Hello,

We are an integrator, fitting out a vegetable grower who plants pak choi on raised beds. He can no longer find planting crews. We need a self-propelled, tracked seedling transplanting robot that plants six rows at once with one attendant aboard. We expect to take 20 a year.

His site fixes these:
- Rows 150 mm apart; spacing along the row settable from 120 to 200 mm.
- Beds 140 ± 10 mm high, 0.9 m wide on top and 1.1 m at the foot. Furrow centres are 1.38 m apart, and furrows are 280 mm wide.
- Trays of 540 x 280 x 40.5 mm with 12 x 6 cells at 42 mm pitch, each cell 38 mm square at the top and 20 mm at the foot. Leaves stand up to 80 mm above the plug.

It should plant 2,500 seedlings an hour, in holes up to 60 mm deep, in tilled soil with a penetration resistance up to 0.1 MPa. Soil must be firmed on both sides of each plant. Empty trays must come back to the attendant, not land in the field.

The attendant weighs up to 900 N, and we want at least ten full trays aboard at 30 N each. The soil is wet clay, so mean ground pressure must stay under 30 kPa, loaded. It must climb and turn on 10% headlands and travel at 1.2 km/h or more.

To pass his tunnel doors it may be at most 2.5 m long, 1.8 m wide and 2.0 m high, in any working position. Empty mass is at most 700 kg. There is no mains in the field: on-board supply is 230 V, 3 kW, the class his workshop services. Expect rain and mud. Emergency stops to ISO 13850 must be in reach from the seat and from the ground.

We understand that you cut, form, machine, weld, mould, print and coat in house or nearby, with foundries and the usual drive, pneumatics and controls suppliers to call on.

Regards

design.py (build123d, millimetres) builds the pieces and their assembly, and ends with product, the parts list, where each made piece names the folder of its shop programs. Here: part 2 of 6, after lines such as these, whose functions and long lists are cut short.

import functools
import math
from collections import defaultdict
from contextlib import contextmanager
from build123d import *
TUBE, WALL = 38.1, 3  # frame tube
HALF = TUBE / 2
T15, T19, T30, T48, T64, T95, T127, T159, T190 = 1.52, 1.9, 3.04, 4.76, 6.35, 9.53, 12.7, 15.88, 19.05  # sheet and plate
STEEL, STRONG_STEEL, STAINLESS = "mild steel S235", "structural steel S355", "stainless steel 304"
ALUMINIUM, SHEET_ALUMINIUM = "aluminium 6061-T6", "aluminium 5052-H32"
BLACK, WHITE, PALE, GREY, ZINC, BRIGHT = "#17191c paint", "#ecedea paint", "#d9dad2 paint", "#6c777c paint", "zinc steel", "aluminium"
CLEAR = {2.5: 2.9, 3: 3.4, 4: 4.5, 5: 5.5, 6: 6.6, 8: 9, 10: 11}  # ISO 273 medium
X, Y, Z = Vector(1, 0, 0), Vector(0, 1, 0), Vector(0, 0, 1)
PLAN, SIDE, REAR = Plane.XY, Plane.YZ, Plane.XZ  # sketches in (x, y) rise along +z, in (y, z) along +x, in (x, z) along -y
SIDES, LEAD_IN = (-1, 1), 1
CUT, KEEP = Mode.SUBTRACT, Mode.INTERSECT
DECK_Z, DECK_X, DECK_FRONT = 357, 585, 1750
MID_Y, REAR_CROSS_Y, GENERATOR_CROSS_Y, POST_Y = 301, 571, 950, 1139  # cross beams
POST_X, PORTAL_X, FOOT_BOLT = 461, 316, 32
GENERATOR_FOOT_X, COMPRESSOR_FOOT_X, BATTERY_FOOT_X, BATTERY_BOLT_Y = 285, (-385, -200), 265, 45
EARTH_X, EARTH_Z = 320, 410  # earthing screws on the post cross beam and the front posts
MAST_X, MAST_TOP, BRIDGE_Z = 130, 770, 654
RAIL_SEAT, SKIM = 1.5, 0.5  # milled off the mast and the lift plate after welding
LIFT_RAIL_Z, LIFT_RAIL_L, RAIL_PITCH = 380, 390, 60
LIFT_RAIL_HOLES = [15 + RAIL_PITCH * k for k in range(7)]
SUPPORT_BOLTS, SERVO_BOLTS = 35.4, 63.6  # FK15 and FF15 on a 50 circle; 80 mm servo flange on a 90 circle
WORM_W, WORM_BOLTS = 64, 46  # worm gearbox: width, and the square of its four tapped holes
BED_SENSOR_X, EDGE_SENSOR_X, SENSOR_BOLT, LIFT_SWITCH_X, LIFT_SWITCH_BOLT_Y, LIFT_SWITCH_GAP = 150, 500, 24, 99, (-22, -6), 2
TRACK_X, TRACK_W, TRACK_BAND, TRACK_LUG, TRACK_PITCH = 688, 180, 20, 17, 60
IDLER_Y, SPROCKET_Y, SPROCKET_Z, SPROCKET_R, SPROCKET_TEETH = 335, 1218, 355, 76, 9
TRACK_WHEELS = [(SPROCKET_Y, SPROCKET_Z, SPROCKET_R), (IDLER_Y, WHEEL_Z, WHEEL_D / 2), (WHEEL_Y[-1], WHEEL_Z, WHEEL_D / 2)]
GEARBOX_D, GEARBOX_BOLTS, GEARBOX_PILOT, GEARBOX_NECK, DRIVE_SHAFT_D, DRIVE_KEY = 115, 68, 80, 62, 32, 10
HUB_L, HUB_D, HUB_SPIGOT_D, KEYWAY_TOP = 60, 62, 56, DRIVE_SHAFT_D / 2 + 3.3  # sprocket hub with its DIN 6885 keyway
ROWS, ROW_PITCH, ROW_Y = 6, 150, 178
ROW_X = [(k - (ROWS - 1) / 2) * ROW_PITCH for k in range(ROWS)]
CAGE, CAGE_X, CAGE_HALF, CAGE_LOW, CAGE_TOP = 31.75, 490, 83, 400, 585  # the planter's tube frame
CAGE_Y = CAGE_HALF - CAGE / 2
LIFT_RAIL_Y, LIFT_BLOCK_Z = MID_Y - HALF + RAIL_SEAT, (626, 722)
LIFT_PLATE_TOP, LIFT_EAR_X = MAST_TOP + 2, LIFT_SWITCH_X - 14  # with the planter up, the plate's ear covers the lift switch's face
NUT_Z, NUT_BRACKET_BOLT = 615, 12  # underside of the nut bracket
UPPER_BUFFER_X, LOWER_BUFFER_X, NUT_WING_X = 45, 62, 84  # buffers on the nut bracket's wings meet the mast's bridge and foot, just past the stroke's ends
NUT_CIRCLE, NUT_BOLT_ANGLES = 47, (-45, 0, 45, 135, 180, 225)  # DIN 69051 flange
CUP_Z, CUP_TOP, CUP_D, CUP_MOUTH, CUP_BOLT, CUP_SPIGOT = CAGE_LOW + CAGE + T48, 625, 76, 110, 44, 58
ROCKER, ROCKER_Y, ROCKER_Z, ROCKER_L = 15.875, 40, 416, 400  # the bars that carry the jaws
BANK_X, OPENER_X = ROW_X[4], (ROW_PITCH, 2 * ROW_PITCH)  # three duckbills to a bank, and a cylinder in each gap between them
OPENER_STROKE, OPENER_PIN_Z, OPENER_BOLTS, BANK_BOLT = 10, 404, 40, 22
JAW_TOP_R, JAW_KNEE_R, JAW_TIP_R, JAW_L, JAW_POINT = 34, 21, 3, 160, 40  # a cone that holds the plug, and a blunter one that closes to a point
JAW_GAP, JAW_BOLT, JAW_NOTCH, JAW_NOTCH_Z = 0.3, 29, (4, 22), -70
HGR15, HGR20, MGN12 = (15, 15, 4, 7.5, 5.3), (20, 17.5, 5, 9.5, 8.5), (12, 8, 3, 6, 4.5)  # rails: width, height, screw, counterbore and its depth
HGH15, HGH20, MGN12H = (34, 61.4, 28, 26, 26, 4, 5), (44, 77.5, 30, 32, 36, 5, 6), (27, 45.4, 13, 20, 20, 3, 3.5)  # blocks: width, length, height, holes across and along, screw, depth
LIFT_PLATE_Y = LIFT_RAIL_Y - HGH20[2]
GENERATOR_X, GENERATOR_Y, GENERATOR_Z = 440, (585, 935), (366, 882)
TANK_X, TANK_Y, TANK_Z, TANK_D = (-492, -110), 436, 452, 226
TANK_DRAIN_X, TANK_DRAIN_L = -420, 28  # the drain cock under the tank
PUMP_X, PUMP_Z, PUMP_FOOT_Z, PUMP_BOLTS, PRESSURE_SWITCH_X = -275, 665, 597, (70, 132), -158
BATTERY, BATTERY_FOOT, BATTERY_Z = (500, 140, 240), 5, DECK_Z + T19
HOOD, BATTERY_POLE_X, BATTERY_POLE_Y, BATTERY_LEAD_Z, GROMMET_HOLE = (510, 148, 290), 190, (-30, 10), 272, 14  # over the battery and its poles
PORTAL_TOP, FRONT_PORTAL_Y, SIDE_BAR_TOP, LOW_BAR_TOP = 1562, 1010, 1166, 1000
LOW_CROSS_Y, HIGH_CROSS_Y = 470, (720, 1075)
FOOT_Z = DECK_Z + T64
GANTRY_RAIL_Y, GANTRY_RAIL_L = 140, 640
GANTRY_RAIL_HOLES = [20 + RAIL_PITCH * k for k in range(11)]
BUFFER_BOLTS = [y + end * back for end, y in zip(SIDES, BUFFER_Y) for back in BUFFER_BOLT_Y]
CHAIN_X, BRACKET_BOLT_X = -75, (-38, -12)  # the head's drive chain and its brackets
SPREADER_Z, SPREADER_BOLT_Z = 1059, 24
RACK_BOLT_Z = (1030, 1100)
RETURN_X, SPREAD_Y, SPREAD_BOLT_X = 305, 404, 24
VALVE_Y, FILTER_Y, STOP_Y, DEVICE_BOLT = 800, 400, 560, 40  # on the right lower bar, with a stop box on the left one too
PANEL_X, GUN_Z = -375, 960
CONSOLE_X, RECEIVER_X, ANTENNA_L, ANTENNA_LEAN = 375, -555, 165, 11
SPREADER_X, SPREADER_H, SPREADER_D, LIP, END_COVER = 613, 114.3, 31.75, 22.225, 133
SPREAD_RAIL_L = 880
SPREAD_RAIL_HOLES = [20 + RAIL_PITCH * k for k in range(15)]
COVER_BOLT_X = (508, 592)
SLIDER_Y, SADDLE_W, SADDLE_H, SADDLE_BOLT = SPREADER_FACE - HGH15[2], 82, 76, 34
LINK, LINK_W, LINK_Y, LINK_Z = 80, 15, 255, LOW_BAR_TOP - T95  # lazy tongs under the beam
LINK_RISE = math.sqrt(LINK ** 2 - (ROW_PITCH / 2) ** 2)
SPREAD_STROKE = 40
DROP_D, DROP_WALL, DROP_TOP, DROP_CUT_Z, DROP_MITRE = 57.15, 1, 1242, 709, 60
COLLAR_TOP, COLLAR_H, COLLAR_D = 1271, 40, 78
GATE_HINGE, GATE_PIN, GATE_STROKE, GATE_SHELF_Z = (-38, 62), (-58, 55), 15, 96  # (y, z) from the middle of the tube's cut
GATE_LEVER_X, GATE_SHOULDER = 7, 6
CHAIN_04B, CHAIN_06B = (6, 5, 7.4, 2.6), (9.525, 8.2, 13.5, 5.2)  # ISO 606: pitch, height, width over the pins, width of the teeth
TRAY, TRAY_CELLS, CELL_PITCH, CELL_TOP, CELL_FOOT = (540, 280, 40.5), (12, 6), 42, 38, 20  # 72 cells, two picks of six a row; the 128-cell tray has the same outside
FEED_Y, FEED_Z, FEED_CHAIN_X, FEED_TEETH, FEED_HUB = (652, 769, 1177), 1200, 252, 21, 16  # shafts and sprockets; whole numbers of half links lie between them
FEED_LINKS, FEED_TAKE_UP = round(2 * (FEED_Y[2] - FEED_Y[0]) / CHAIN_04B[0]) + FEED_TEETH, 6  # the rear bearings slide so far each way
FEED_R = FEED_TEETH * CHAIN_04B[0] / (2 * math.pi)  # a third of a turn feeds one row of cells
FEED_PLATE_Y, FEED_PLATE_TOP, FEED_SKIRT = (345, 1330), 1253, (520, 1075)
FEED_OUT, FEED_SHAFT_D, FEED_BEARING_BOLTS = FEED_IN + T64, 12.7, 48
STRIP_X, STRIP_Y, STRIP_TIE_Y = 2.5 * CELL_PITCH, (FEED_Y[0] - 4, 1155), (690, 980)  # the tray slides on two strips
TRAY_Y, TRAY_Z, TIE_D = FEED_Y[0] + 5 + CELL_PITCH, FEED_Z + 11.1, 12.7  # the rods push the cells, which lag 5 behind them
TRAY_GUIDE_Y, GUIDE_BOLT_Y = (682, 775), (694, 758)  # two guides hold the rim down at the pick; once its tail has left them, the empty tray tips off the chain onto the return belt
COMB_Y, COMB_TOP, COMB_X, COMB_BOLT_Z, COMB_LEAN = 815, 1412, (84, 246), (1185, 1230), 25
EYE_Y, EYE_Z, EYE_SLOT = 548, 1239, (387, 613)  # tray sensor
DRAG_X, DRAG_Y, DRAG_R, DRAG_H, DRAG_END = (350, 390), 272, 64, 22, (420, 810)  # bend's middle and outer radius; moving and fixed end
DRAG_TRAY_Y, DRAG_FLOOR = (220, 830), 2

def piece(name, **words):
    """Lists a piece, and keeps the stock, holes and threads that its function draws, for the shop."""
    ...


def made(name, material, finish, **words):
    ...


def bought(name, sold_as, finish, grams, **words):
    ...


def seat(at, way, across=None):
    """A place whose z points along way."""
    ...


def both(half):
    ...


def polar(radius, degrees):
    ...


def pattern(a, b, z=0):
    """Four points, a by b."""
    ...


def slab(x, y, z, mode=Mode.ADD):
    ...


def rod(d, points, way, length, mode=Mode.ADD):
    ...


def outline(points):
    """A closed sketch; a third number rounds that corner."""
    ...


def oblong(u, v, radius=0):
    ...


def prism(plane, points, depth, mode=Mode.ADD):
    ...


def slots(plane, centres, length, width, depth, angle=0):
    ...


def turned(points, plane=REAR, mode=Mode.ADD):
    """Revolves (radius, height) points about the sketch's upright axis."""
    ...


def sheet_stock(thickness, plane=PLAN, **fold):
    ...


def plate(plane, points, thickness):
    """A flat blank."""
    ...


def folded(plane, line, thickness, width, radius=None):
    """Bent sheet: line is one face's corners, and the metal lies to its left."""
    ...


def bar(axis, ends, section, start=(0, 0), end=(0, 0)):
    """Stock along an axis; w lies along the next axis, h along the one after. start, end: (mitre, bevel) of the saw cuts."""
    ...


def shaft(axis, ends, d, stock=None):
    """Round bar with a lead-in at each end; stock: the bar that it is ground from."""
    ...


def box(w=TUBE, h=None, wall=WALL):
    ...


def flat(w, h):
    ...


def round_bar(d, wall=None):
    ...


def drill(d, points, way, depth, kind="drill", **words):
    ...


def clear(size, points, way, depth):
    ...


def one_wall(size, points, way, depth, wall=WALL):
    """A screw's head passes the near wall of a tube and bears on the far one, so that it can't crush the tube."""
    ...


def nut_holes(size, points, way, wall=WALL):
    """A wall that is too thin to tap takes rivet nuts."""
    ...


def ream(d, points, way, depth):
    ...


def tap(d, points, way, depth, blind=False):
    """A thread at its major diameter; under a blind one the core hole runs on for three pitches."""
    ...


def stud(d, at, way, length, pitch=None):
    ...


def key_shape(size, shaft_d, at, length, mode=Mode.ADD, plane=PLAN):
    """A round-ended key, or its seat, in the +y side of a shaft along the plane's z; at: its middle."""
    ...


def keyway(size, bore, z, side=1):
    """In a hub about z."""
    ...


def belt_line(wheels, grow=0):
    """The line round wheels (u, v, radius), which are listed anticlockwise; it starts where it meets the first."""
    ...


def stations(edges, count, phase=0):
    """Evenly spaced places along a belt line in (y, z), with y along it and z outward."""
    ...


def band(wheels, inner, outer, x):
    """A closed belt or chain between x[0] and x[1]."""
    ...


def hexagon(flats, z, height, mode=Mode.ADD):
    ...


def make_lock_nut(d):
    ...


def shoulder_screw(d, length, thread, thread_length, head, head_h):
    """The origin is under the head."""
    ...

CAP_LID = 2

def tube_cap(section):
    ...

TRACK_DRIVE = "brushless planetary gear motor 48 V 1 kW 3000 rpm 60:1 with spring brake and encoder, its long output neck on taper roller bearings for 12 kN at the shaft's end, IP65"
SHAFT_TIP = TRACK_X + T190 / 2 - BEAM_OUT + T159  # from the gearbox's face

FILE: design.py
@bought("Track gearmotor", TRACK_DRIVE, "#26282b paint", 14800)
def make_track_gearmotor():
    r = GEARBOX_D / 2
    with BuildPart() as p:
        turned([(0, -325), (44, -325, 6), (46, -265), (54, -265), (54, -135), (r, -135), (r, 0), (GEARBOX_PILOT / 2, 0), (GEARBOX_PILOT / 2, GEARBOX_NECK, 2), (0, GEARBOX_NECK)])
        rod(45.2, (0, 0, -40), Z, 40 + GEARBOX_NECK, CUT)
        tap(8, pattern(GEARBOX_BOLTS, GEARBOX_BOLTS), -Z, 18)
    return p.part


@bought("Track gearmotor shaft", TRACK_DRIVE, "steel", 1650)
def make_track_gearmotor_shaft():
    with BuildPart() as p:
        rod(45, (0, 0, -40), Z, 40 + SHAFT_TIP - HUB_L)
        rod(DRIVE_SHAFT_D, (0, 0, 0), Z, SHAFT_TIP - 1)
        slab((0, DRIVE_SHAFT_D / 2 + 3), both(DRIVE_KEY / 2), (SHAFT_TIP - HUB_L + 5, SHAFT_TIP - 5))  # DIN 6885 key 10 x 8
        tap(10, [(0, 0, SHAFT_TIP - 1)], -Z, 26)
    return p.part


@made("Sprocket hub", STRONG_STEEL, BLACK)
def make_sprocket_hub():
    bore = DRIVE_SHAFT_D / 2
    with BuildPart() as p:
        turned([(bore, LEAD_IN), (bore + LEAD_IN, 0), (HUB_D / 2, 0), (HUB_D / 2, HUB_L - T190), (HUB_SPIGOT_D / 2, HUB_L - T190), (HUB_SPIGOT_D / 2, HUB_L - LEAD_IN), (HUB_SPIGOT_D / 2 - LEAD_IN, HUB_L), (bore, HUB_L)])
        slab((0, KEYWAY_TOP), both(DRIVE_KEY / 2), (0, HUB_L), CUT)
    return p.part


@made("Track sprocket", STRONG_STEEL, BLACK)
def make_track_sprocket():
    with BuildPart() as p:
        sheet_stock(T190)
        with BuildSketch():
            Circle(SPROCKET_R)
            with PolarLocations(SPROCKET_R, SPROCKET_TEETH):
                Polygon((-3, -13), (16, -5), (16, 5), (-3, 13), align=None)
            with PolarLocations(52, SPROCKET_TEETH):
                Circle(10, mode=CUT)
            Circle(HUB_SPIGOT_D / 2 + 0.15, mode=CUT)
        extrude(amount=T190)
    return p.part


TRACK_LINE = belt_line(TRACK_WHEELS, TRACK_BAND / 2)
TRACK_LINKS = round(sum(e.length for e in TRACK_LINE) / TRACK_PITCH)


@bought("Track belt", f"rubber track {TRACK_W} x {TRACK_PITCH} x {TRACK_LINKS} with steel cords and inserts", "#2d2c2b rubber", 17000, material="rubber NR")
def make_track_belt():
    core, edge = TRACK_BAND / 2, TRACK_W / 2
    tread = [(-16, core - 4), (16, core - 4), (10, core + TRACK_LUG), (-10, core + TRACK_LUG)]
    horn = [(-11, 4 - core), (-5, -core - 18), (5, -core - 18), (11, 4 - core)]
    blocks = [(tread, -edge, -4, 0.5), (tread, 14, edge, 0), (horn, -39, -25, 0.5), (horn, 25, 39, 0.5)]
    with BuildPart() as p:
        band(TRACK_WHEELS, 0, TRACK_BAND, both(edge))
        for section, x0, x1, phase in blocks:
            with Locations(*stations(TRACK_LINE, TRACK_LINKS, phase)):
                add(Solid.extrude((SIDE.offset(x0) * outline(section)).face(), X * (x1 - x0)))
        with Locations(*stations(TRACK_LINE, TRACK_LINKS)):
            Box(22, 28, TRACK_BAND + 8, mode=CUT)
    return p.part


# ======== Guides and cylinders
def profile_rail(size, length, holes):
    """Along x from 0, on z = 0."""
    width, height, screw, bore, bore_depth = size
    half = [(width / 2, 0), (width / 2, 0.4 * height), (0.36 * width, 0.55 * height), (width / 2, 0.75 * height), (width / 2, height)]
    with BuildPart() as p:
        prism(SIDE, half + [(-y, z) for y, z in half[::-1]], length)
        clear(screw, [(x, 0, 0) for x in holes], Z, height)
        rod(bore, [(x, 0, height) for x in holes], -Z, bore_depth, CUT)
    return p.part


def rail_block(size, rail):
    width, length, top, across, along, screw, depth = size
    w, h = rail[0] + 0.1, rail[1]
    half = [(w / 2, 0), (w / 2, 0.4 * h), (0.36 * w, 0.55 * h), (w / 2, 0.75 * h), (w / 2, h + 0.3)]
    with BuildPart() as p:
        slab(both(0.35 * length), both(width / 2), (0.27 * h, top))
        slab(both(length / 2), both(width / 2 - 0.5), (0.27 * h, top - 0.7))
        prism(SIDE.offset(-length / 2), half + [(-y, z) for y, z in half[::-1]], length, CUT)
        tap(screw, pattern(along, across, top), -Z, depth)
    return p.part


def fit_rail(name, size, holes, length, frame):
    put(name, frame, Plane(frame).z_dir, 20)
    screws(size[2], length, [(x, 0, size[1] - size[4]) for x in holes], Z, frame)


def compact_cylinder(width, length, bolts, screw, rod_d):
    """Its front face is z = 0, and the rod leaves along -z."""
    with BuildPart() as p:
        prism(PLAN, oblong(both(width / 2), both(width / 2), width / 9), length)
        for y in both(width / 2):
            slab(both(2.2), (y - 3, y + 3), (0, length), CUT)
        rod(rod_d + 0.1, (0, 0, 0), Z, length - 6, CUT)
        tap(screw, pattern(bolts, bolts), Z, 14)
    return p.part


def piston_rod(d, inside, outside, screw):
    with BuildPart() as p:
        rod(d, (0, 0, inside), -Z, inside + outside)
        tap(screw, [(0, 0, -outside)], Z, 2.5 * screw)
    return p.part


# ======== Planter lift
LIFT_GUIDE, BALL_SCREW = "linear guide HGR20 x 390 with HGH20CA blocks, double seals and scrapers", "ball screw SFU2010 x 360 with wipers on its nut, the end machined for FK15 with a keyway"
FIXED_SUPPORT, FLOATING_SUPPORT = "FK15 support unit with paired angular contact bearings and lock nut", "FF15 support unit with ball bearing"
LIFT_SERVO = "AC servo motor 230 V 750 W 2.4 N m 3000 rpm with brake and encoder"
PAD_Z, BRIDGE_TOP, MOTOR_Z = DECK_Z + T95, BRIDGE_Z + T159 - SKIM, MAST_TOP + T95 - SKIM
SCREW_KEY_Z, SCREW_KEY_L = MOTOR_Z - 58, 16


@bought("Lift rail", LIFT_GUIDE, "steel", 860)
def make_lift_rail():
    return profile_rail(HGR20, LIFT_RAIL_L, LIFT_RAIL_HOLES)


@bought("Lift block", LIFT_GUIDE, "steel", 300)
def make_lift_block():
    return rail_block(HGH20, HGR20)


@bought("Ball screw", BALL_SCREW, "steel", 780)
def make_ball_screw():
    shoulder, top = BRIDGE_TOP - 17 - PAD_Z, MOTOR_Z - 48 - PAD_Z
    with BuildPart() as p:
        turned([(0, 3), (7.5, 3), (7.5, 15), (10, 15), (10, shoulder), (7.5, shoulder), (7.5, shoulder + 46), (6, shoulder + 46), (6, top - 0.5), (5.5, top), (0, top)])
        key_shape(4, 12, SCREW_KEY_Z - PAD_Z, SCREW_KEY_L, CUT)
    return p.part


@bought("Screw key", f"parallel key DIN 6885 A 4 x 4 x {SCREW_KEY_L}", "steel", 2)
def make_screw_key():
    with BuildPart() as p:
        key_shape(4, 12, 0, SCREW_KEY_L)
    return p.part


def nut_bolts(z):
    return [(*polar(NUT_CIRCLE / 2, angle), z) for angle in NUT_BOLT_ANGLES]


@bought("Ball nut", BALL_SCREW, "steel", 330)
def make_ball_nut():
    with BuildPart() as p:
        turned([(10.05, -42), (18, -42), (18, 0), (29, 0), (29, 10), (10.05, 10)])
        slab(both(30), both(22), (-42, 10), KEEP)
        clear(6, nut_bolts(0), Z, 10)
    return p.part


def support_unit(flange, boss):
    """The flange stands on z = 0; boss: from and to."""
    with BuildPart() as p:
        turned(oblong((12.05, 31.5), (0, flange)))
        slab(both(26), both(26), (0, flange), KEEP)
        turned(oblong((12.05, 20), boss))
        clear(5, pattern(SUPPORT_BOLTS, SUPPORT_BOLTS), Z, flange)
    return p.part


@bought("Fixed support", FIXED_SUPPORT, "blackened steel", 340)
def make_fixed_support():
    return support_unit(15, (-17, 0))


@bought("Fixed support sleeve", FIXED_SUPPORT, "steel", 70)
def make_fixed_support_sleeve():  # the inner rings and the lock nut as one, held by the nut's set screw
    with BuildPart() as p:
        turned(oblong((7.5, 12), (-17, 27)))
        tap(4, [(0, -12, 22)], Y, 5)
    return p.part


@bought("Floating support", FLOATING_SUPPORT, "blackened steel", 200)
def make_floating_support():
    return support_unit(9, (9, 17))


@bought("Floating support ring", FLOATING_SUPPORT, "steel", 20)
def make_floating_support_ring():
    with BuildPart() as p:
        turned(oblong((7.485, 12), (5, 15)))
    return p.part


@bought("Lift coupling", "jaw coupling 40 x 55, bores 12 and 19, with keyways and set screws", BRIGHT, 150)
def make_lift_coupling():
    with BuildPart() as p:
        turned([(6, 0), (20, 0), (20, 55), (9.5, 55), (9.5, 28), (6, 28)])
        keyway(4, 12, (0, 28))
        keyway(6, 19, (28, 55))
        tap(6, [(0, -20, 9)], Y, 15)
        tap(6, [(0, -20, 46)], Y, 11.5)
    return p.part


def servo(width, length, bolts, screw, pilot, shaft):
    """Its flange stands on z = 0, and the shaft leaves along -z."""
    w, corner = width / 2, width / 2 - 0.31 * width
    with BuildPart() as p:
        prism(PLAN, oblong(both(w), both(w), 6), 9)
        prism(PLAN, [(w, -corner), (w, corner), (corner, w), (-corner, w), (-w, corner), (-w, -corner), (-corner, -w), (corner, -w)], length - 25)
        rod(0.85 * width, (0, 0, 0), Z, length)
        slab((w, w + 14), both(12), (length - 62, length - 36))  # power and encoder sockets
        rod(pilot, (0, 0, 0), -Z, 3)
        rod(shaft + 0.1, (0, 0, -3), Z, 33, CUT)
        clear(screw, pattern(bolts, bolts), Z, 9)
    return p.part


@bought("Lift motor", LIFT_SERVO, "#222427 paint", 3200)
def make_lift_motor():
    return servo(80, 160, SERVO_BOLTS, 6, 70, 19)


@bought("Lift motor shaft", LIFT_SERVO, "steel", 145)
def make_lift_motor_shaft():
    with BuildPart() as p:
        rod(19, (0, 0, 30), -Z, 65)
        key_shape(6, 19, -22, 20)
    return p.part


@made("Nut bracket", STEEL, ZINC)
def make_nut_bracket():
    rear = LIFT_PLATE_Y - MID_Y
    half = [(38, rear, 0), (NUT_WING_X, -20, 10), (NUT_WING_X, 20, 10), (30, 32, 10)]
    with BuildPart() as p:
        plate(PLAN, half + [(-x, y, corner) for x, y, corner in half[::-1]], T159)
        rod(36.4, (0, 0, 0), Z, T159, CUT)
        tap(6, nut_bolts(T159), -Z, T159)
        tap(8, [(x, 0, T159) for x in (*both(UPPER_BUFFER_X), *both(LOWER_BUFFER_X))], -Z, T159)
        tap(8, [(x, rear, T159 / 2) for x in both(NUT_BRACKET_BOLT)], Y, 18, blind=True)
    return p.part


def buffer(d, height, screw):
    """It stands on z = 0, and its stud points down."""
    with BuildPart() as p:
        turned([(0, 0), (d / 2, 0), (d / 2, height, 2), (0, height)])
        stud(screw, (0, 0, 0), -Z, 10)
    return p.part


@bought("Upper lift buffer", "polyurethane buffer 25 x 22, 95 Shore A, with an M8 x 10 stud", "black rubber", 21)
def make_upper_lift_buffer():
    return buffer(25, 22, 8)


@bought("Lower lift buffer", "polyurethane buffer 40 x 47, 95 Shore A, with an M8 x 10 stud", "black rubber", 90)
def make_lower_lift_buffer():
    return buffer(40, 47, 8)


LIFT_BLOCK_BOLTS = [(x + dx, z + dz) for x in both(MAST_X) for z in LIFT_BLOCK_Z for dx, dz, _ in pattern(*HGH20[3:5])]
LIFT_SEAT_X, LIFT_SEAT_Z, LIFT_SEAT_W, LIFT_CLAMP_AT = 140, 50, 80, (176, 14)  # the middle line and width of a U that stays clear of the weld; tooling holes


@made("Lift plate", STEEL, BLACK)
def make_lift_plate():  # one milled face for the four blocks and the nut bracket
    top, r = LIFT_PLATE_TOP - CAGE_TOP, LIFT_SEAT_W / 2
    half = [(LIFT_SEAT_X + r, LIFT_SEAT_Z - r, r), (LIFT_SEAT_X + r, top, 0), (LIFT_SEAT_X - r, top, 0), (LIFT_SEAT_X - r, LIFT_SEAT_Z + r, 0)]
    with BuildPart() as p:
        plate(Plane((0, SKIM - T95, 0), -X, Y), [(-200, 0), (200, 0), (165, 60), (165, top, 10), (LIFT_EAR_X, top, 10), (60, 75, 20), (-60, 75, 20), (-LIFT_EAR_X, top, 10), (-165, top, 10), (-165, 60)], T95)
        prism(REAR.offset(-SKIM), half + [(-x, z, corner) for x, z, corner in half[::-1]], SKIM, CUT)
        rod(7, [(x, SKIM, LIFT_CLAMP_AT[1]) for x in both(LIFT_CLAMP_AT[0])], -Y, T95, CUT)
        drill(CLEAR[5], [(x, 0, z - CAGE_TOP) for x, z in LIFT_BLOCK_BOLTS], -Y, T95 - SKIM)
        clear(8, [(x, 0, NUT_Z + T159 / 2 - CAGE_TOP) for x in both(NUT_BRACKET_BOLT)], -Y, T95 - SKIM)
    return p.part


# ======== Planter
@made("Cage rail", STEEL, BLACK)
def make_cage_rail():
    with BuildPart() as p:
        bar("X", both(CAGE_X - CAGE), box(CAGE, wall=2))
        drill(4, [(0, 0, -CAGE / 2)], Z, 2)  # vent
    return p.part


@made("Cage end rail", STEEL, BLACK)
def make_cage_end_rail():
    with BuildPart() as p:
        bar("Y", both(CAGE_HALF - CAGE), box(CAGE, wall=2))
        drill(4, [(0, 0, -CAGE / 2)], Z, 2)  # vent
    return p.part


@made("Cage post", STEEL, BLACK)
def make_cage_post():
    with BuildPart() as p:
        bar("Z", (0, CAGE_TOP - CAGE_LOW - CAP_LID), box(CAGE, wall=2))
    return p.part


@bought("Cage cap", "ribbed plastic plug for 32 x 32 x 2 tube", "black plastic", 5, material="HDPE")
def make_cage_cap():
    return tube_cap(box(CAGE, wall=2))


OPENERS = sorted(s * x for s in SIDES for x in OPENER_X)
BANK_PLATE_X = ROCKER_L / 2 + 0.2 + T95 / 2
BANK_BOLTS = [(x + dx, y) for x in both(BANK_X) for dx in both(BANK_PLATE_X) for y in both(BANK_BOLT)]


@made("Cup plate", STEEL, "#3d4042 paint")
def make_cup_plate():
    with BuildPart() as p:
        plate(PLAN, oblong(both(CAGE_X - CAGE - 8), both(CAGE_Y), 5), T48)
        rod(CUP_SPIGOT + 1, [(x, 0, 0) for x in ROW_X], Z, T48, CUT)
        rod(24, [(x, 0, 0) for x in OPENERS], Z, T48, CUT)
        clear(4, [(x + dx, 0, 0) for x in ROW_X for dx in both(CUP_BOLT)], Z, T48)
        clear(6, [(x + dx, y, 0) for x in OPENERS for dx, y, _ in pattern(OPENER_BOLTS, OPENER_BOLTS)], Z, T48)
        clear(5, [(x, y, 0) for x, y in BANK_BOLTS], Z, T48)
    return p.part


@made("Cup", "PETG", "#e4e7ea plastic")
def make_cup():
    r, top, spigot = CUP_D / 2, CUP_TOP - CUP_Z, CUP_SPIGOT / 2
    with BuildPart() as p:
        prism(PLAN, oblong(both(CUP_BOLT + 4.5), both(9), 6), 10)
        turned([(0, -22), (spigot - 0.5, -22), (spigot, -21.5), (spigot, 0), (r, 0), (r, top - 48), (CUP_MOUTH / 2, top), (0, top)])
        turned([(0, -22), (spigot - 1.5, -22), (spigot - 1.5, 2), (r - 2, 26), (r - 2, top - 47.5), (CUP_MOUTH / 2 - 2.2, top), (0, top)], mode=CUT)
        rod(2.8, [(x, 0, 0) for x in both(CUP_BOLT)], Z, 10, CUT)
    return p.part


@piece("Cup screw", bought="TAPPING 3.5x13")
def make_cup_screw():
    with BuildPart() as p:
        turned([(0, -13), (0.35, -13), (1.75, -10.2), (1.75, 0), (3.3, 0), (3.3, 1.7), (2.25, 2.9), (0, 2.9)])
    return p.part


@made("Bank plate", STEEL, ZINC)
def make_bank_plate():  # the rockers' pivots run in it
    top = CAGE_LOW + CAGE - ROCKER_Z
    with BuildPart() as p:
        plate(SIDE.offset(-T95 / 2), [(-50.5, -14, 5), (50.5, -14, 5), (50.5, top), (-50.5, top)], T95)
        ream(8.1, [(-T95 / 2, y, 0) for y in both(ROCKER_Y)], X, T95)
        tap(5, [(0, y, top) for y in both(BANK_BOLT)], -Z, 13, blind=True)
    return p.part


@bought("Rocker pivot", "ISO 7379 shoulder screw 8 x 10 M6, stainless, with locking patch", "stainless steel", 11)
def make_rocker_pivot():
    return shoulder_screw(8, 10, 6, 11, 13, 5.5)


JAW_BOLTS = [k * ROW_PITCH + dx for k in (-1, 0, 1) for dx in both(JAW_BOLT)]


@made("Rocker", STRONG_STEEL, ZINC)
def make_rocker():
    with BuildPart() as p:
        bar("X", both(ROCKER_L / 2), flat(ROCKER, ROCKER))
        tap(5, [(x, 0, ROCKER / 2) for x in JAW_BOLTS], -Z, ROCKER)
        for s in SIDES:
            tap(6, [(s * ROCKER_L / 2, 0, 0)], X * -s, 13, blind=True)
    return p.part


@made("Rocker lever", STEEL, ZINC)
def make_rocker_lever():
    drop = OPENER_PIN_Z - ROCKER_Z
    with BuildPart() as p:
        plate(SIDE.offset(-T48 / 2), [(ROCKER / 2, ROCKER / 2), (ROCKER / 2, -ROCKER / 2), (24, drop - 8), (ROCKER_Y + 12, drop - 8, 6), (ROCKER_Y + 12, drop + 8, 6), (30, drop + 9)], T48)
        slots(SIDE.offset(-T48 / 2), [(ROCKER_Y + 1.5, drop)], 11, 6.2, T48)
    return p.part


@made("Jaw flange", STAINLESS, "stainless steel")
def make_jaw_flange():
    with BuildPart() as p:
        plate(PLAN, oblong(both(JAW_TOP_R + 6), (JAW_GAP + 0.7, ROCKER_Y + 7.5), 2), T30)
        rod(2 * JAW_TOP_R - 4, (0, 0, 0), Z, T30, CUT)
        clear(5, [(x, ROCKER_Y, 0) for x in both(JAW_BOLT)], Z, T30)
    return p.part


def jaw_cone(inset=0, past=0):
    """The duckbill's outer cones, or those that lie inset within them; they hang from z = 0."""
    knee = JAW_L - JAW_POINT
    upper, lower = (JAW_TOP_R - JAW_KNEE_R) / knee, (JAW_KNEE_R - JAW_TIP_R) / JAW_POINT
    top_r, knee_r, tip_r = JAW_TOP_R - inset * math.hypot(1, upper), JAW_KNEE_R - inset * math.hypot(1, (upper + lower) / 2), JAW_TIP_R - inset * math.hypot(1, lower)
    return [(0, past), (top_r + upper * past, past), (knee_r, -knee, 30 - inset), (tip_r, -JAW_L), *[(tip_r, -JAW_L - past)] * bool(past), (0, -JAW_L - past)]


@made("Duckbill jaw", STAINLESS, "stainless steel")
def make_duckbill_jaw():
    depth, length = JAW_NOTCH
    notch = [(JAW_GAP, JAW_NOTCH_Z - length / 2), (JAW_GAP + depth, JAW_NOTCH_Z), (JAW_GAP, JAW_NOTCH_Z + length / 2)]  # the pair's two notches stay above the soil
    with BuildPart() as p:
        turned(jaw_cone())
        turned(jaw_cone(T15), mode=CUT)
        prism(SIDE.offset(-40), [(JAW_GAP, 0), (40, 0), (40, -JAW_L), (JAW_GAP, -JAW_L), *notch], 80, KEEP)
    return p.part


OPENER = "compact air cylinder 40 bore x 10 stroke with reed switch, 500 N at 0.4 MPa"
OPENER_ROD_END = 10


@bought("Opener cylinder", OPENER, BRIGHT, 330)
def make_opener_cylinder():
    return compact_cylinder(52, 50, OPENER_BOLTS, 6, 16)


@bought("Opener rod", OPENER, "chrome", 70)
def make_opener_rod():
    with BuildPart() as p:
        rod(16, (0, 0, 44), -Z, 44 + OPENER_ROD_END)
        stud(8, (0, 0, -OPENER_ROD_END), -Z, 9)
    return p.part


@made("Opener clevis", STEEL, ZINC)
def make_opener_clevis():
    top = CUP_Z - OPENER_ROD_END - OPENER_PIN_Z
    with BuildPart() as p:
        plate(REAR.offset(-T159 / 2), [(-11, -7), (-6, -7), (-6, 12.5, 1), (6, 12.5, 1), (6, -7), (11, -7), (11, top), (-11, top)], T159)
        tap(8, [(0, 0, top)], -Z, top - 12.5)
        ream(5.97, [(-11, 0, 0)], X, 22)
    return p.part


@piece("Opener pin", bought="ISO2338 6x22")
def make_opener_pin():
    with BuildPart() as p:
        turned([(0, 0), (2.5, 0), (3, 0.5), (3, 21.5), (2.5, 22), (0, 22)])
    return p.part


# ======== Power
@bought("Generator", "silenced petrol inverter generator 230 V 3 kW on rubber mounts", "#0f6b78 paint", 64000)
def make_generator():
    """The origin is under the middle of its rear feet."""
    (rear, front), (low, top) = [y - REAR_CROSS_Y for y in GENERATOR_Y], [z - DECK_Z for z in GENERATOR_Z]
    middle, feet = (rear + front) / 2, (0, GENERATOR_CROSS_Y - REAR_CROSS_Y)
    with BuildPart() as p:
        slab(both(GENERATOR_X), (rear, front), (low, top))
        fillet(p.edges().filter_by(Axis.Z), 22)
        fillet(p.edges().group_by(Axis.Z)[-1], 18)
        for x in both(GENERATOR_FOOT_X):
            slab((x - 20, x + 20), (feet[0] - 14, feet[1] + 14), (0, 5))
            slab((x - 20, x + 20), (rear + 20, front - 20), (0, low))
            clear(8, [(x, y, 0) for y in feet], Z, 5)
        prism(PLAN.offset(top - 26), oblong(both(GENERATOR_X), (rear, front), 22), 3, CUT)  # seam of the lid
        prism(PLAN.offset(top - 26), oblong(both(GENERATOR_X - 2), (rear + 2, front - 2), 20), 3)
        for s in SIDES:
            end = SIDE.offset(s * GENERATOR_X - 3)
            prism(end, oblong((middle - 110, middle + 110), (top - 250, top - 85), 10), 6, CUT)  # service door
            prism(SIDE.offset(s * (GENERATOR_X - 2) - 2), oblong((middle - 106, middle + 106), (top - 246, top - 89), 8), 4)
            rod(24, (s * GENERATOR_X, middle, top - 115), X * s, 3)  # its turn lock
            slab((s * GENERATOR_X, s * (GENERATOR_X + 10)), (middle - 11, middle + 11), (top - 117, top - 113))
            rod(10, [(s * GENERATOR_X, y, z) for y, z in ((middle - 94, top - 103), (middle + 94, top - 103), (middle, low + 14))], X * s, 3)  # screw heads
            slots(end, [(y, 165 + 14 * k) for y in (rear + 48, front - 48) for k in range(7)], 44, 6, 6)
            rod(18, [(s * (GENERATOR_X - 5), middle + y, top - 55) for y in both(135)], X * s, 36)  # carrying handle
            rod(20, (s * (GENERATOR_X + 26), middle - 150, top - 55), Y, 300)
        rod(70, (365, middle, top), Z, 22)  # filler cap, beside the tray return
    return p.part


@bought("Air tank", "air receiver 12 litres, 10 bar, with pump saddle, 230 V 16 A pressure switch with unloader (6 to 8 bar), check valve, safety valve and G1/4 drain cock", "#e6dfb4 paint", 8500)
def make_air_tank():
    r, feet, saddle = TANK_D / 2, (MID_Y - TANK_Y, REAR_CROSS_Y - TANK_Y), PUMP_FOOT_Z - TANK_Z
    with BuildPart() as p:
        turned([(0, TANK_X[0]), (0.45 * r, TANK_X[0] + 6, 120), (r, TANK_X[0] + 42, 62), (r, TANK_X[1] - 42, 62), (0.45 * r, TANK_X[1] - 6, 120), (0, TANK_X[1])], Plane((0, 0, 0), Y, -Z))
        for x in COMPRESSOR_FOOT_X:
            slab((x - 16, x + 16), (feet[0] - 12, feet[1] + 12), (DECK_Z - TANK_Z, DECK_Z - TANK_Z + 5))
            slab((x - 3, x + 3), both(r - 5), (DECK_Z - TANK_Z, -30))
            clear(6, [(x, y, DECK_Z - TANK_Z) for y in feet], Z, 5)
        slab((PUMP_X - 90, PUMP_X + 90), both(50), (r - 20, saddle))
        slab((PUMP_X - 90, PUMP_X + 90), both(78), (saddle - 10, saddle))
        rod(10, (TANK_X[0] + 40, 0, r - 20), (-1, 0, 0.5), 50)  # safety valve
        rod(14, (TANK_DRAIN_X, 0, 0), -Z, r + TANK_DRAIN_L)  # drain cock and its handle
        rod(6, (TANK_DRAIN_X, 0, -r - TANK_DRAIN_L / 2), -X, 22)
        rod(14, (PRESSURE_SWITCH_X, 62, 60), Z, 55)
        prism(PLAN.offset(108), oblong([PRESSURE_SWITCH_X + x for x in both(24)], (42, 98), 5), 44)  # pressure switch
        tap(6, [(PUMP_X + x, y, saddle) for x, y, _ in pattern(*PUMP_BOLTS)], -Z, 10)
    return p.part


@bought("Air pump", "oil-free twin-piston compressor head 230 V 750 W, 8 bar", "#9fa4a3 paint", 9500)
def make_air_pump():
    foot = PUMP_FOOT_Z - PUMP_Z
    with BuildPart() as p:
        rod(112, (-135, 0, 0), X, 270)
        slab(both(80), both(45), (foot, -30))
        slab(both(50), both(76), (foot, foot + 5))
        clear(6, pattern(*PUMP_BOLTS, foot), Z, 5)
        for x in both(95):
            slab((x - 32, x + 32), both(32), (0, 120))
            for z in range(62, 120, 14):
                slab((x - 42, x + 42), both(42), (z, z + 6))  # cooling fins
        rod(16, (-95, 0, 105), X, 190)
    return p.part

@bought("Battery", "LiFePO4 battery 48 V 50 Ah, with BMS, thermistor and 100 A fuse", "#24272a plastic", 27000)
def make_battery():
    with BuildPart() as p:
        prism(PLAN, oblong(both(BATTERY[0] / 2), both(BATTERY[1] / 2), 8), BATTERY[2])
        slab(both(BATTERY_FOOT_X + 12), both(BATTERY_BOLT_Y + 12), (0, BATTERY_FOOT))
        clear(6, pattern(2 * BATTERY_FOOT_X, 2 * BATTERY_BOLT_Y), Z, BATTERY_FOOT)
    return p.part


@made("Battery tray", STEEL, BLACK)
def make_battery_tray():
    with BuildPart() as p:
        plate(PLAN, oblong(both(BATTERY_FOOT_X + 14), both(HOOD[1] / 2 + 2), 4), T19)
        clear(6, pattern(2 * BATTERY_FOOT_X, 2 * BATTERY_BOLT_Y), Z, T19)
    return p.part


@made("Battery hood", STEEL, BLACK)
def make_battery_hood():  # its feet lie under the battery's screws
    half = [(BATTERY_FOOT_X + 12, BATTERY_FOOT), (HOOD[0] / 2, BATTERY_FOOT), (HOOD[0] / 2, HOOD[2])]
    with BuildPart() as p:
        folded(REAR.offset(-HOOD[1] / 2), [(-x, z) for x, z in half] + half[::-1], T15, HOOD[1])
        clear(6, pattern(2 * BATTERY_FOOT_X, 2 * BATTERY_BOLT_Y, BATTERY_FOOT), Z, T15)
        drill(GROMMET_HOLE, [(HOOD[0] / 2, y, BATTERY_LEAD_Z) for y in BATTERY_POLE_Y], X, T15)
    return p.part


@made("Battery hood wall", STEEL, BLACK)
def make_battery_hood_wall():
    with BuildPart() as p:
        plate(REAR.offset(-T15), oblong(both(HOOD[0] / 2 + T15), (0.5, HOOD[2] + T15), 2 * T15), T15)
    return p.part


@bought("Grommet", "rubber grommet for a 14 hole and a 9 cable", "black rubber", 1.2, material="rubber EPDM")
def make_grommet():
    r = GROMMET_HOLE / 2
    with BuildPart() as p:
        turned([(4.5, 2), (r + 2, 2), (r + 2, 0), (r, 0), (r, -T15), (r + 1, -T15), (r - 0.5, -T15 - 2), (4.5, -T15 - 2)])
    return p.part


@bought("Bed sensor", "ultrasonic distance sensor 24 V, 50 to 600 mm, output 0 to 10 V, flange type", "#24272a plastic", 45)
def make_bed_sensor():
    with BuildPart() as p:
        prism(PLAN.offset(-4), oblong(both(SENSOR_BOLT + 7), both(12), 4), 4)
        rod(24, (0, 0, 0), -Z, 32)
        clear(4, [(x, 0, 0) for x in both(SENSOR_BOLT)], -Z, 4)
    return p.part


@bought("Lift switch", "inductive proximity sensor 24 V PNP, flat type, range 4 mm", "#d9772a plastic", 12)
def make_lift_switch():  # sees the planter up
    with BuildPart() as p:
        slab(both(6), (LIFT_PLATE_Y - MID_Y + LIFT_SWITCH_GAP, 0), (-12, 0))
        clear(3, [(0, y, 0) for y in LIFT_SWITCH_BOLT_Y], -Z, 12)
    return p.part


# ======== Upper frame
@made("Foot plate", STEEL, BLACK)
def make_foot_plate():
    with BuildPart() as p:
        plate(PLAN, oblong(both(FOOT_BOLT + 13), both(HALF + 2), 4), T64)
        clear(8, [(x, 0, 0) for x in both(FOOT_BOLT)], Z, T64)
        rod(10, (0, 0, 0), Z, T64, CUT)  # vent
    return p.part


@made("Mid post", STEEL, BLACK)
def make_mid_post():
    with BuildPart() as p:
        bar("Z", (0, SIDE_BAR_TOP - TUBE - FOOT_Z), box())
        nut_holes(6, [(0, -HALF, SPREADER_Z + z - FOOT_Z) for z in both(SPREADER_BOLT_Z)], Y)
        nut_holes(6, [(-HALF, 0, GUN_Z - FOOT_Z)], X)
    return p.part


@made("Front post", STEEL, BLACK)
def make_front_post():
    with BuildPart() as p:
        bar("Z", (0, SIDE_BAR_TOP - TUBE - FOOT_Z), box())
        nut_holes(6, [(HALF, 0, z - FOOT_Z) for z in RACK_BOLT_Z], -X)
        nut_holes(5, [(-HALF, 0, EARTH_Z - FOOT_Z)], X)
    return p.part


@made("Upper side bar", STEEL, BLACK)
def make_upper_side_bar():
    with BuildPart() as p:
        bar("Y", (-HALF, POST_Y - MID_Y + HALF), box())
    return p.part


def lower_side_bar(side, fittings):
    with BuildPart() as p:
        bar("Y", (HALF, POST_Y - MID_Y - HALF), box())
        drill(4, [(0, 300, -HALF)], Z, WALL)  # vent
        nut_holes(5, [(side * HALF, y - MID_Y + dy, 0) for y in fittings for dy in both(DEVICE_BOLT)], X * -side)
    return p.part


@made("Left lower bar", STEEL, BLACK)
def make_left_lower_bar():
    return lower_side_bar(-1, (STOP_Y,))


@made("Right lower bar", STEEL, BLACK)
def make_right_lower_bar():
    return lower_side_bar(1, (FILTER_Y, VALVE_Y, STOP_Y))


def cross_bar():
    bar("X", both(POST_X - HALF), box())
    drill(4, [(100, 0, -HALF)], Z, WALL)  # vent


@made("Upper cross bar", STEEL, BLACK)
def make_upper_cross_bar():
    with BuildPart() as p:
        cross_bar()
    return p.part


@made("Rear lower cross bar", STEEL, BLACK)
def make_rear_lower_cross_bar():
    with BuildPart() as p:
        cross_bar()
        one_wall(6, [(x, 0, -HALF) for x in both(RETURN_X)], Z, TUBE)
    return p.part


@made("Spread lug", STEEL, BLACK)
def make_spread_lug():  # the spread cylinder hangs under it, clear of the return belt
    with BuildPart() as p:
        plate(PLAN, [(-36, -14, 5), (36, -14, 5), (36, LOW_CROSS_Y - HALF - SPREAD_Y), (-36, LOW_CROSS_Y - HALF - SPREAD_Y)], T95)
        tap(4, [(x, 0, 0) for x in both(SPREAD_BOLT_X)], Z, T95)
    return p.part


@made("Front lower cross bar", STEEL, BLACK)
def make_front_lower_cross_bar():
    with BuildPart() as p:
        cross_bar()
        one_wall(6, [(x, 0, -HALF) for x in both(RETURN_X)], Z, TUBE)
        nut_holes(5, [(x + dx, HALF, 0) for x in (PANEL_X, CONSOLE_X) for dx in both(DEVICE_BOLT)], -Y)
    return p.part


def portal_post(foot):
    with BuildPart() as p:
        bar("Z", (0, PORTAL_TOP - HALF - foot), box(), end=(45, 0))
    return p.part


def portal_top(half, bolt_y=0):
    with BuildPart() as p:
        bar("X", both(half), box(), (0, -45), (0, 45))
        nut_holes(6, [(x, bolt_y, HALF) for x in BRACKET_BOLT_X], -Z)
    return p.part


@made("Rear portal post", STEEL, BLACK)
def make_rear_portal_post():
    return portal_post(FOOT_Z)


@made("Front portal post", STEEL, BLACK)
def make_front_portal_post():
    return portal_post(SIDE_BAR_TOP)


@made("Rear portal top", STEEL, BLACK)
def make_rear_portal_top():
    return portal_top(PORTAL_X, 5)


@made("Front portal top", STEEL, BLACK)
def make_front_portal_top():
    return portal_top(POST_X)


@made("Top beam", STEEL, BLACK)
def make_top_beam():
    with BuildPart() as p:
        bar("Y", (0, FRONT_PORTAL_Y - HALF), box(wall=T48))
        tap(4, [(0, y - TUBE, HALF) for y in sorted(BUFFER_BOLTS + [GANTRY_RAIL_Y + y for y in GANTRY_RAIL_HOLES])], -Z, T48)
    return p.part


@bought("Top beam cap", "ribbed plastic plug for 38 x 38 x 5 tube", "black plastic", 7, material="HDPE")
def make_top_beam_cap():
    return tube_cap(box(wall=T48))


@made("Conveyor lug", STEEL, BLACK)
def make_conveyor_lug():
    with BuildPart() as p:
        plate(SIDE.offset(-T64 / 2), [(-19, 0), (19, 0), (19, 36, 5), (-19, 36, 5)], T64)
        clear(6, [(-T64 / 2, y, 22) for y in both(9)], X, T64)
    return p.part


@made("Drag chain tray", STEEL, BLACK)
def make_drag_chain_tray():
    with BuildPart() as p:
        folded(REAR, [(58, 0), (0, 0), (0, -22)], T19, DRAG_TRAY_Y[1] - DRAG_TRAY_Y[0])
        nut_holes(4, [(sum(DRAG_X) / 2 - PORTAL_X - HALF + x, DRAG_END[1] - 10 - DRAG_TRAY_Y[1], 0) for x in both(9)], -Z, T19)
    return p.part


# ======== Spreader
@made("Spreader beam", ALUMINIUM, "#b9bcba paint")
def make_spreader_beam():
    with BuildPart() as p:
        bar("X", both(SPREADER_X), box(SPREADER_D, SPREADER_H, 5))
        tap(4, [(x - SPREAD_RAIL_L / 2, -SPREADER_D / 2, 0) for x in SPREAD_RAIL_HOLES], Y, 5)
        tap(4, [(RECEIVER_X + x, SPREADER_D / 2, 0) for x in both(SENSOR_BOLT)], -Y, 5)
        one_wall(6, [(x, -SPREADER_D / 2, z) for x in both(POST_X) for z in both(SPREADER_BOLT_Z)], Y, SPREADER_D, 5)
    return p.part


@made("Spreader lip", ALUMINIUM, WHITE)
def make_spreader_lip():
    with BuildPart() as p:
        bar("X", both(SPREADER_X), {"type": "box", "w": LIP, "h": LIP, "wall": 3, "r": 3.5})
        nut_holes(5, [(s * x, -LIP / 2, 0) for s in SIDES for x in COVER_BOLT_X], Y)
    return p.part


LIP_Z = (SPREADER_H - LIP) / 2


@made("Spreader end cover", SHEET_ALUMINIUM, WHITE)
def make_spreader_end_cover():
    with BuildPart() as p:
        folded(PLAN.offset(-SPREADER_H / 2), [(2, LIP + SPREADER_D), (2, 0), (-END_COVER, 0)], T19, SPREADER_H)
        clear(5, [(x - SPREADER_X, 0, z) for x in COVER_BOLT_X for z in both(LIP_Z)], -Y, T19)
    return p.part


SPREAD_GUIDE = "linear guide HGR15 with HGH15CA blocks"


@bought("Spreader rail", SPREAD_GUIDE, "steel", 1280)
def make_spreader_rail():
    return profile_rail(HGR15, SPREAD_RAIL_L, SPREAD_RAIL_HOLES)


@bought("Rail block", SPREAD_GUIDE, "steel", 180)
def make_rail_block():
    return rail_block(HGH15, HGR15)


@made("Slider", STEEL, ZINC)
def make_slider():
    tab, low, w = LINK_Y - SLIDER_Y, LINK_Z + T48 - SPREADER_Z, SADDLE_W / 2
    with BuildPart() as p:
        folded(SIDE.offset(-w), [(tab + 12, low), (0, low), (0, 28)], T48, SADDLE_W)
        prism(REAR.offset(-50), [(-w, 28, 4), (-w, -28, 4), (-14, -40), (-14, low - 9), (14, low - 9), (14, -40), (w, -28, 4), (w, 28, 4)], 60, KEEP)
        drill(CLEAR[4], [(x, 0, z) for x, z, _ in pattern(*HGH15[3:5])], -Y, T48)
        tap(5, [(x, 0, 0) for x in both(SADDLE_BOLT)], -Y, T48)
        tap(5, [(0, tab, low)], -Z, T48)
    return p.part


SADDLE_BACK = SLIDER_Y - T48 - ROW_Y


@made("Saddle", STAINLESS, "stainless steel")
def make_saddle():
    h = SADDLE_H / 2
    with BuildPart() as p:
        folded(SIDE.offset(-SADDLE_W / 2), [(14, -h), (SADDLE_BACK, -h), (SADDLE_BACK, h), (14, h)], T30, SADDLE_W)
        rod(DROP_D, (0, 0, -h), Z, SADDLE_H, CUT)
        prism(REAR.offset(-SADDLE_BACK), oblong(both(18), both(18), 3), T30, CUT)
        clear(5, [(x, SADDLE_BACK, 0) for x in both(SADDLE_BOLT)], -Y, T30)
    return p.part


@made("Drop tube", STAINLESS, "stainless steel")
def make_drop_tube():
    with BuildPart() as p:
        bar("Z", (0, DROP_TOP - DROP_CUT_Z), round_bar(DROP_D, DROP_WALL), (0, -DROP_MITRE))
    return p.part


@made("Collar", "PA12", "#dcd9d0 plastic")
def make_collar():
    r, low, top = DROP_D / 2, COLLAR_TOP - COLLAR_H - DROP_TOP, COLLAR_TOP - DROP_TOP
    with BuildPart() as p:
        turned([(r + 0.6, low), (r + 3.5, low), (COLLAR_D / 2, top - 5), (COLLAR_D / 2, top), (COLLAR_D / 2 - 2, top), (r - DROP_WALL, 2), (r - DROP_WALL, 0), (r + 0.15, 0), (r + 0.15, low + 0.5)])
    return p.part


GATE_CHEEK_X = GATE_LEVER_X + T48 + 0.6


@made("Gate bracket", STAINLESS, "stainless steel")
def make_gate_bracket():
    r, (hinge_y, hinge_z), pin_y = DROP_D / 2, GATE_HINGE, GATE_PIN[0]
    touch, top = -math.sqrt(r * r - GATE_CHEEK_X ** 2), GATE_SHELF_Z + 9
    with BuildPart() as p:
        folded(REAR.offset(-touch), [(-12, GATE_SHELF_Z), (GATE_CHEEK_X, GATE_SHELF_Z), (GATE_CHEEK_X, hinge_z - 9)], T30, touch - pin_y + 11)
        prism(SIDE.offset(-12), [(-r, top), (pin_y - 11, top), (pin_y - 11, top - 19), (hinge_y - 8, top - 23), (hinge_y - 8, hinge_z - 9, 4), (touch, hinge_z - 9), (touch, top - 23), (-r, top - 19)], 30, KEEP)
        tap(5, [(GATE_CHEEK_X, hinge_y, hinge_z)], X, T30)
        drill(8.2, [(0, pin_y, GATE_SHELF_Z)], Z, T30)
    return p.part


GATE_GAP, GATE_IN, GATE_ENDS = 0.5, DROP_D / 2 + 1, (-55, 62)
GATE_RUN = Vector(0, *polar(1, -DROP_MITRE))  # down the tube's cut


@made("Gate", STAINLESS, "stainless steel")
def make_gate():
    """y runs down the tube's cut, and z into the tube."""
    upper, lower = GATE_ENDS
    with BuildPart() as p:
        folded(REAR.offset(-lower), [(GATE_IN, 40), (GATE_IN, 0), (-GATE_IN, 0), (-GATE_IN, 40)], T15, lower - upper)
        prism(SIDE.offset(-DROP_D), [(upper, -2), (lower, -2), (lower, 10, 3), (upper + 18, 40, 6), (upper, 12)], 2 * DROP_D, KEEP)
    return p.part


@made("Gate lever", STAINLESS, "stainless steel")
def make_gate_lever():
    (hinge_y, hinge_z), (pin_y, pin_z) = GATE_HINGE, GATE_PIN
    on_gate = [GATE_RUN * s - X.cross(GATE_RUN) * (GATE_GAP + T15) for s in (GATE_ENDS[0] + 34, GATE_ENDS[0] - 1)]
    with BuildPart() as p:
        plate(SIDE, [(v.Y, v.Z) for v in on_gate] + [(hinge_y + 8, hinge_z + 10, 6), (pin_y - 11, pin_z + 7, 6), (pin_y - 8, pin_z - 12, 6)], T48)
        ream(6.1, [(0, hinge_y, hinge_z)], X, T48)
        slots(SIDE, [GATE_PIN], 10, 6.2, T48, math.degrees(math.atan2(hinge_z - pin_z, hinge_y - pin_y)))
    return p.part


@made("Gate rod end", STAINLESS, "stainless steel")
def make_gate_rod_end():
    with BuildPart() as p:
        bar("Z", (-6, 20), flat(12.7, 9.525))
        tap(5, [(6.35, 0, 0)], -X, 12.7)
        tap(4, [(0, 0, 20)], -Z, 9, blind=True)
    return p.part


@bought("Gate pivot", f"low-head shoulder screw 6 x {GATE_SHOULDER} M5, hardened and zinc plated, with locking patch", ZINC, 4)
def make_gate_pivot():
    return shoulder_screw(6, GATE_SHOULDER, 5, 9.5, 10, 3)


GATE_CYLINDER = "mini air cylinder 10 bore x 15 stroke with an M8 x 1 nose"


@bought("Gate cylinder", GATE_CYLINDER, "stainless steel", 28)
def make_gate_cylinder():
    with BuildPart() as p:
        turned([(0, 0), (7, 0), (7, 12), (5.7, 12), (5.7, 50), (7, 50), (7, 62), (0, 62)])
        stud(8, (0, 0, 0), -Z, 8, 1)
        rod(4.1, (0, 0, -8), Z, 60, CUT)
    return p.part


@bought("Gate cylinder rod", GATE_CYLINDER, "chrome", 6)
def make_gate_cylinder_rod():
    tip = GATE_SHELF_Z + T30 - GATE_PIN[1] - 12
    with BuildPart() as p:
        rod(4, (0, 0, 52 - GATE_STROKE), -Z, 52 - GATE_STROKE + tip)
        stud(4, (0, 0, 8 - tip), -Z, 8)
    return p.part


@piece("Cylinder nut", bought="ISO4035 M8x1")
def make_cylinder_nut():
    with BuildPart() as p:
        hexagon(13, 0, 4)
        rod(8, (0, 0, 0), Z, 4, CUT)
    return p.part


def link(holes):
    with BuildPart() as p:
        sheet_stock(T48)
        with BuildSketch():
            SlotCenterPoint(((holes[0] + holes[-1]) / 2, 0), (holes[-1], 0), LINK_W)
        extrude(amount=T48)
        ream(6.1, [(x, 0, 0) for x in holes], Z, T48)
    return p.part


@made("Link", STEEL, ZINC)
def make_link():
    return link((-LINK, 0, LINK))


@made("End link", STEEL, ZINC)
def make_end_link():
    return link((0, LINK))


@bought("Link pin", "ISO 7379 shoulder screw 6 x 10 M5, stainless, with locking patch", "stainless steel", 6)
def make_link_pin():
    return shoulder_screw(6, 10, 5, 9.5, 10, 4.5)


@piece("Link nut", bought="ISO7040 M5")
def make_link_nut():
    return make_lock_nut(5)


SPREAD_CYLINDER = "twin-rod air cylinder 20 bore x 40 stroke with cushions, flow controls and reed switches"
SPREAD_HEAD_Y = LINK_Y + LINK_RISE + 24
SPREAD_BODY = SPREAD_HEAD_Y + 7 + SPREAD_STROKE - SPREAD_Y


@bought("Spread cylinder", SPREAD_CYLINDER, BRIGHT, 420)
def make_spread_cylinder():
    with BuildPart() as p:
        slab(both(31), (SPREAD_BODY, SPREAD_BODY + 92), (0, 25))
        rod(10.1, [(x, SPREAD_BODY, 12.5) for x in both(12)], Y, 86, CUT)
        clear(4, [(x, 0, 0) for x in both(SPREAD_BOLT_X)], Z, 25)
    return p.part


@bought("Spread cylinder rods", SPREAD_CYLINDER, "chrome", 130)
def make_spread_cylinder_rods():
    head = SPREAD_HEAD_Y - SPREAD_Y
    with BuildPart() as p:
        slab(both(30), (head - 6, head + 6), (0, 24))
        rod(10, [(x, head, 12.5) for x in both(12)], Y, 92)
        tap(4, [(x, head, 0) for x in both(22)], Z, 10)
    return p.part


@made("Pull plate", STEEL, ZINC)
def make_pull_plate():
    with BuildPart() as p:
        plate(PLAN, [(-9, -9, 4), (9, -9, 4), (30, 16, 4), (30, 31, 4), (-30, 31, 4), (-30, 16, 4)], T95)
        tap(5, [(0, 0, 0)], Z, T95)
        drill(CLEAR[4], [(x, 24, 0) for x in both(22)], Z, T95)
    return p.part


# ======== Tray feed
STRIP_TIE_AT = [(y, TRAY_Z - T30 - TIE_D / 2) for y in STRIP_TIE_Y]
FEED_LUG_BOLTS = [(y + dy, SIDE_BAR_TOP + 22) for y in HIGH_CROSS_Y for dy in both(9)]


def feed_plate(driven):
    """The origin is on the rear shaft. driven: the gear motor takes the place of the front bearing."""
    def on(points):
        return [(-T64 / 2, y - FEED_Y[0], z - FEED_Z) for y, z in points]

    (rear, front), (skirt_y, skirt_z) = FEED_PLATE_Y, FEED_SKIRT
    corners = [(rear, FEED_PLATE_TOP, 8), (rear, skirt_z, 55), (skirt_y, skirt_z, 8), (skirt_y + 25, SIDE_BAR_TOP, 10), (front, SIDE_BAR_TOP, 8), (front, FEED_PLATE_TOP, 8)]
    bearings, face = FEED_Y[1:2] if driven else FEED_Y[1:], SIDE.offset(-T64 / 2)
    with BuildPart() as p:
        plate(face, [(y - FEED_Y[0], z - FEED_Z, r) for y, z, r in corners], T64)
        rod(18, on((y, FEED_Z) for y in bearings), X, T64, CUT)
        slots(face, [(0, 0)], 18 + 2 * FEED_TAKE_UP, 18, T64)
        slots(face, [(0, z) for z in both(FEED_BEARING_BOLTS / 2)], CLEAR[6] + 2 * FEED_TAKE_UP, CLEAR[6], T64)
        slots(face, [(sum(EYE_SLOT) / 2 - FEED_Y[0], EYE_Z - FEED_Z)], EYE_SLOT[1] - EYE_SLOT[0], 12, T64)
        tap(6, on([(y, FEED_Z + z) for y in bearings for z in both(FEED_BEARING_BOLTS / 2)] + FEED_LUG_BOLTS + [(COMB_Y, z) for z in COMB_BOLT_Z]), X, T64)
        clear(6, on(STRIP_TIE_AT), X, T64)
        tap(3, [(0, y - FEED_Y[0], FEED_PLATE_TOP - FEED_Z) for y in GUIDE_BOLT_Y], -Z, 10, blind=True)
        if driven:
            rod(34, on([(FEED_Y[2], FEED_Z)]), X, T64, CUT)
            clear(6, on((FEED_Y[2] + y, FEED_Z + z) for y, z, _ in pattern(WORM_BOLTS, WORM_BOLTS)), X, T64)
        else:
            tap(4, on((EYE_Y + y, EYE_Z - 22) for y in both(DEVICE_BOLT)), X, T64)
    return p.part


@made("Left feed plate", ALUMINIUM, WHITE)
def make_left_feed_plate():
    return feed_plate(False)


@made("Right feed plate", ALUMINIUM, WHITE)
def make_right_feed_plate():
    return feed_plate(True)


FEED_BEARING = "two-bolt flange ball bearing, 1/2 inch bore, with set screw"


@bought("Feed bearing", FEED_BEARING, "#7d8482 paint", 70)
def make_feed_bearing():
    with BuildPart() as p:
        prism(PLAN, [(0, -50, 7), (21, 0, 19), (0, 50, 7), (-21, 0, 19)], 5.5)
        rod(35, (0, 0, 0), Z, 11)
        rod(20.1, (0, 0, 0), Z, 11, CUT)
        clear(6, [(0, y, 0) for y in both(FEED_BEARING_BOLTS / 2)], Z, 5.5)
    return p.part


def bearing_ring(bore, length, z=0):
    """An insert bearing's inner ring: a slide fit on ground bar of h8."""
    with BuildPart() as p:
        turned(oblong((bore / 2 + 0.01, bore / 2 + 3.65), (z, z + length)))
        tap(4, [(bore / 2 + 3.65, 0, z + length - 3.5)], -X, 5)
    return p.part


@bought("Feed bearing ring", FEED_BEARING, "steel", 22)
def make_feed_bearing_ring():
    return bearing_ring(FEED_SHAFT_D, 18, 1)


FEED_SHAFT_END, WORM_HUB = FEED_OUT + 22, 14
FLAT_DEPTH, FLAT_W, SPROCKET_FLATS = 1, 9.525, list(both(FEED_CHAIN_X + FEED_HUB - 6))
FEED_FLATS = {"Feed shaft": SPROCKET_FLATS, "Feed drive shaft": SPROCKET_FLATS + [FEED_OUT + WORM_W + WORM_HUB - 5]}


def feed_shaft(end, flats):
    """The set screws' flats lie in one plane, which keeps both strands in step"""
    r = FEED_SHAFT_D / 2
    with BuildPart() as p:
        shaft("X", (-FEED_SHAFT_END, end), FEED_SHAFT_D)
        for x in flats:
            slab((x - FLAT_W / 2, x + FLAT_W / 2), both(r), (r - FLAT_DEPTH, r), CUT)
    return p.part


@made("Feed shaft", STAINLESS, "stainless steel")
def make_feed_shaft():
    return feed_shaft(FEED_SHAFT_END, FEED_FLATS["Feed shaft"])


@made("Feed drive shaft", STAINLESS, "stainless steel")
def make_feed_drive_shaft():
    return feed_shaft(FEED_OUT + WORM_W + WORM_HUB + 3, FEED_FLATS["Feed drive shaft"])


@bought("Feed sprocket", f"sprocket 04B-1, {FEED_TEETH} teeth, 1/2 inch bore, with set screw", "blackened steel", 55)
def make_feed_sprocket():
    return chain_wheel(CHAIN_04B, FEED_R, FEED_SHAFT_D, 24, FEED_HUB)


FEED_WHEELS = [(y - FEED_Y[0], 0, FEED_R) for y in FEED_Y[::2]]


@bought("Feed chain", f"stainless rod conveyor chain 04B, two strands of {FEED_LINKS} links, a rod at every seventh", "stainless steel", 2490)
def make_feed_chain():
    line = belt_line(FEED_WHEELS)
    with BuildPart() as p:
        for x in both(FEED_CHAIN_X):
            roller_chain(CHAIN_04B, FEED_WHEELS, x)
        rod(4.8, [place.position - X * FEED_CHAIN_X for place in stations(line, round(sum(e.length for e in line) / CELL_PITCH))], X, 2 * FEED_CHAIN_X)
    return p.part


WORM_MOTOR = seat((42, 25, 0), X)


def worm_case():
    """The output turns about z; the worm lies 25 off along +y, and its motor points along +x."""
    w = WORM_W / 2
    with BuildPart() as p:
        prism(PLAN.offset(-w), [(-55, -32, 4), (42, -32, 4), (42, 47, 4), (-55, 47, 4)], WORM_W)
        for z in (-20, -10, 0, 10, 20):
            slab((-47, 34), (-32, -29), (z - 3, z + 3), CUT)  # cooling ribs
        rod(30.1, (0, 0, -w), Z, WORM_W, CUT)
        for z in both(w):
            tap(6, pattern(WORM_BOLTS, WORM_BOLTS, z), Z * -math.copysign(1, z), 12)
    return p.part


def worm_motor(d, length):
    with BuildPart() as p:
        turned([(0, 0), (d / 2, 0), (d / 2, length, 3), (0, length)])
    return p.part
